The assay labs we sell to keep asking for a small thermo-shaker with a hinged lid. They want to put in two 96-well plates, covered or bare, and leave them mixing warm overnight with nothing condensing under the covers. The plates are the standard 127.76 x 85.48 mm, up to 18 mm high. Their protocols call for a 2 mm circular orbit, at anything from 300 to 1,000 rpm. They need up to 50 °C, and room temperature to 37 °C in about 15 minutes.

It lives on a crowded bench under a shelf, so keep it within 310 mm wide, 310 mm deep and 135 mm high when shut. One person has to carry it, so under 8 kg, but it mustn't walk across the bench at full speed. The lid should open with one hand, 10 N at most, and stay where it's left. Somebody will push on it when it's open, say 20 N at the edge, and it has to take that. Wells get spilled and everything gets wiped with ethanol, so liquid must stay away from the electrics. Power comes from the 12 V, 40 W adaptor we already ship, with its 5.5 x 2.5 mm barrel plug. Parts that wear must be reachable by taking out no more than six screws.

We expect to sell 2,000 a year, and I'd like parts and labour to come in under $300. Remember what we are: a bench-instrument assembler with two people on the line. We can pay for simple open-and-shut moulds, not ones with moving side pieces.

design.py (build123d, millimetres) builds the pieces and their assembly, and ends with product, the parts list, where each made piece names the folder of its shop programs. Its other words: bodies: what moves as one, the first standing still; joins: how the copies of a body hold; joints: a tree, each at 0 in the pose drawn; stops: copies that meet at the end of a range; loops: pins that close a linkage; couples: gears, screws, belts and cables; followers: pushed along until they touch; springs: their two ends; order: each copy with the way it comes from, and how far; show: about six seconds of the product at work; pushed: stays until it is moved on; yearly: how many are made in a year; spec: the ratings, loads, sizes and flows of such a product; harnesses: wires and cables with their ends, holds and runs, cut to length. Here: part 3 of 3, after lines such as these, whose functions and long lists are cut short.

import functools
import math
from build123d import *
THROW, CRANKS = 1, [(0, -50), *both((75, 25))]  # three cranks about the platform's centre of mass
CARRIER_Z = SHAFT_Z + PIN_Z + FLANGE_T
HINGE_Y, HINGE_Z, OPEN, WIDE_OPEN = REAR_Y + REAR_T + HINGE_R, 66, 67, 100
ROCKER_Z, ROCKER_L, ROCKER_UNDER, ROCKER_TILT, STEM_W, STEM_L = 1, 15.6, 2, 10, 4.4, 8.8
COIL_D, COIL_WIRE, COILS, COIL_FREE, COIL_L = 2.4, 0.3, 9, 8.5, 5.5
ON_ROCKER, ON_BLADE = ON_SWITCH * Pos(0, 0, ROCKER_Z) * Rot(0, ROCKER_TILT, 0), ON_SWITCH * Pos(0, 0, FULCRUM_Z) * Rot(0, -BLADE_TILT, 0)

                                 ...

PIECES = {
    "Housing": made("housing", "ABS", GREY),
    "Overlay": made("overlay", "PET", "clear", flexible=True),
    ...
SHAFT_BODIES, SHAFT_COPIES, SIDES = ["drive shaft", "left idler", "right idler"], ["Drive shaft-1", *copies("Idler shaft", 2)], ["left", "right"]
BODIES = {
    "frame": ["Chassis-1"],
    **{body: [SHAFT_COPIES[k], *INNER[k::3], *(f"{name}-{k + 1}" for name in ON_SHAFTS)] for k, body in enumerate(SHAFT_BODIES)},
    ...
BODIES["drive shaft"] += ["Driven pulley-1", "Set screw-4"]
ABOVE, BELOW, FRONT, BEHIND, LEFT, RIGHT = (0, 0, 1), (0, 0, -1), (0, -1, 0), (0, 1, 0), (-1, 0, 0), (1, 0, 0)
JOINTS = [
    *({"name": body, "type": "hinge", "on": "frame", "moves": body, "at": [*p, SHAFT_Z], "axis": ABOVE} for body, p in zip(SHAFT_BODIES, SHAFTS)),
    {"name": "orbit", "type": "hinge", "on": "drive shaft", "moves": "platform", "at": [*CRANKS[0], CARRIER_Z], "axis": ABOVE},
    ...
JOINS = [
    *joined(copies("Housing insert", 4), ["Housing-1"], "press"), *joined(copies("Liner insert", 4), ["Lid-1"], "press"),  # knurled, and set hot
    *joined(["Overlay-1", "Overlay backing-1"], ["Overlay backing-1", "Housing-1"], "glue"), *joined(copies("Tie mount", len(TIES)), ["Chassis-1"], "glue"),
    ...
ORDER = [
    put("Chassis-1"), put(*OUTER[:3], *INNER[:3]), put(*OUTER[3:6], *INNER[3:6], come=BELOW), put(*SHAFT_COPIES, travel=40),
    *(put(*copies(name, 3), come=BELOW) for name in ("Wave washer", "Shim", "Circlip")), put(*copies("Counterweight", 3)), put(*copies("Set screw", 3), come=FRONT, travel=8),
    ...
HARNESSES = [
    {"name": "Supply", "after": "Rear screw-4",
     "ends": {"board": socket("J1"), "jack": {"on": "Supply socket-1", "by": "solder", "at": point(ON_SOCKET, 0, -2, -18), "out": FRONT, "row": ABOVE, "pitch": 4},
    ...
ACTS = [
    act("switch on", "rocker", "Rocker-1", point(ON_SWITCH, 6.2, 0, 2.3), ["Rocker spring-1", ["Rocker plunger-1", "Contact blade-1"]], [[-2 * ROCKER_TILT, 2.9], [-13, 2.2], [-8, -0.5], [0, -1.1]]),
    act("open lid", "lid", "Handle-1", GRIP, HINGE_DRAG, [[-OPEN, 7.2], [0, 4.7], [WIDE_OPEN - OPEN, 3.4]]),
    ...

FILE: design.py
product = {
    "name": "Two-microplate thermo-shaker", "yearly": 2000, "pieces": PIECES, "bodies": BODIES, "joins": JOINS, "joints": JOINTS, "order": ORDER, "harnesses": HARNESSES,
    "stops": [{"joint": "lid", "at": -OPEN, "between": ["Lid rest-1", "Housing-1"]}, {"joint": "lid", "at": WIDE_OPEN - OPEN, "between": ["Lid-1", "Stop pad-1"]},
              {"joint": "clamp", "at": 0, "between": ["Clamp leaf-1", "Clamp post-1"]},
              *({"joint": "rocker", "at": end, "between": ["Rocker-1", "Power switch-1"]} for end in (-2 * ROCKER_TILT, 0))],
    "loops": [{"between": ["platform", body], "at": [*p, CARRIER_Z], "axis": ABOVE} for body, p in zip(SHAFT_BODIES[1:], CRANKS[1:])],
    "followers": [{"joint": "blade", "between": ["Contact blade-1", "Rocker-1"], "pushed": True},
                  {"joint": "plunger", "between": ["Rocker plunger-1", "Contact blade-1"], "toward": -1}],
    "springs": [{"copy": "Rocker spring-1", "from": ["rocker", point(ON_ROCKER)], "to": ["plunger", point(ON_ROCKER, z=-COIL_L)]}],
    "couples": [{"follows": "drive shaft", "drive": "motor", "between": ["Driven pulley-1", "Motor pulley-1"], "belt": "Belt-1"}],
    "show": [{"light": True, "seconds": 0.5}, {"move": {"motor": 5400}, "seconds": 2.5, "steady": True}, {"move": {"lid": -OPEN}, "seconds": 1.5}, {"move": {"lid": 0}, "seconds": 1.5}],
    "spec": {"size": [270, None, None], "grams": 6900, "volts": 12, "watts": 40, "rpm": 1200, "range_c": [4, 60], "hot": {"Platform heater-1": 65, "Lid heater-1": 65}, "acts": ACTS,
             "mates": [["Platform-1", "SBS nest"], ["Microplate-1", "SBS plate"], ["Microplate-1", "wells 96"], ["Plate cover-1", "SBS lid"]],
             "wetted": ["Microplate-1", "Microplate-2"], "meets": ["water", "ethanol"]},
}
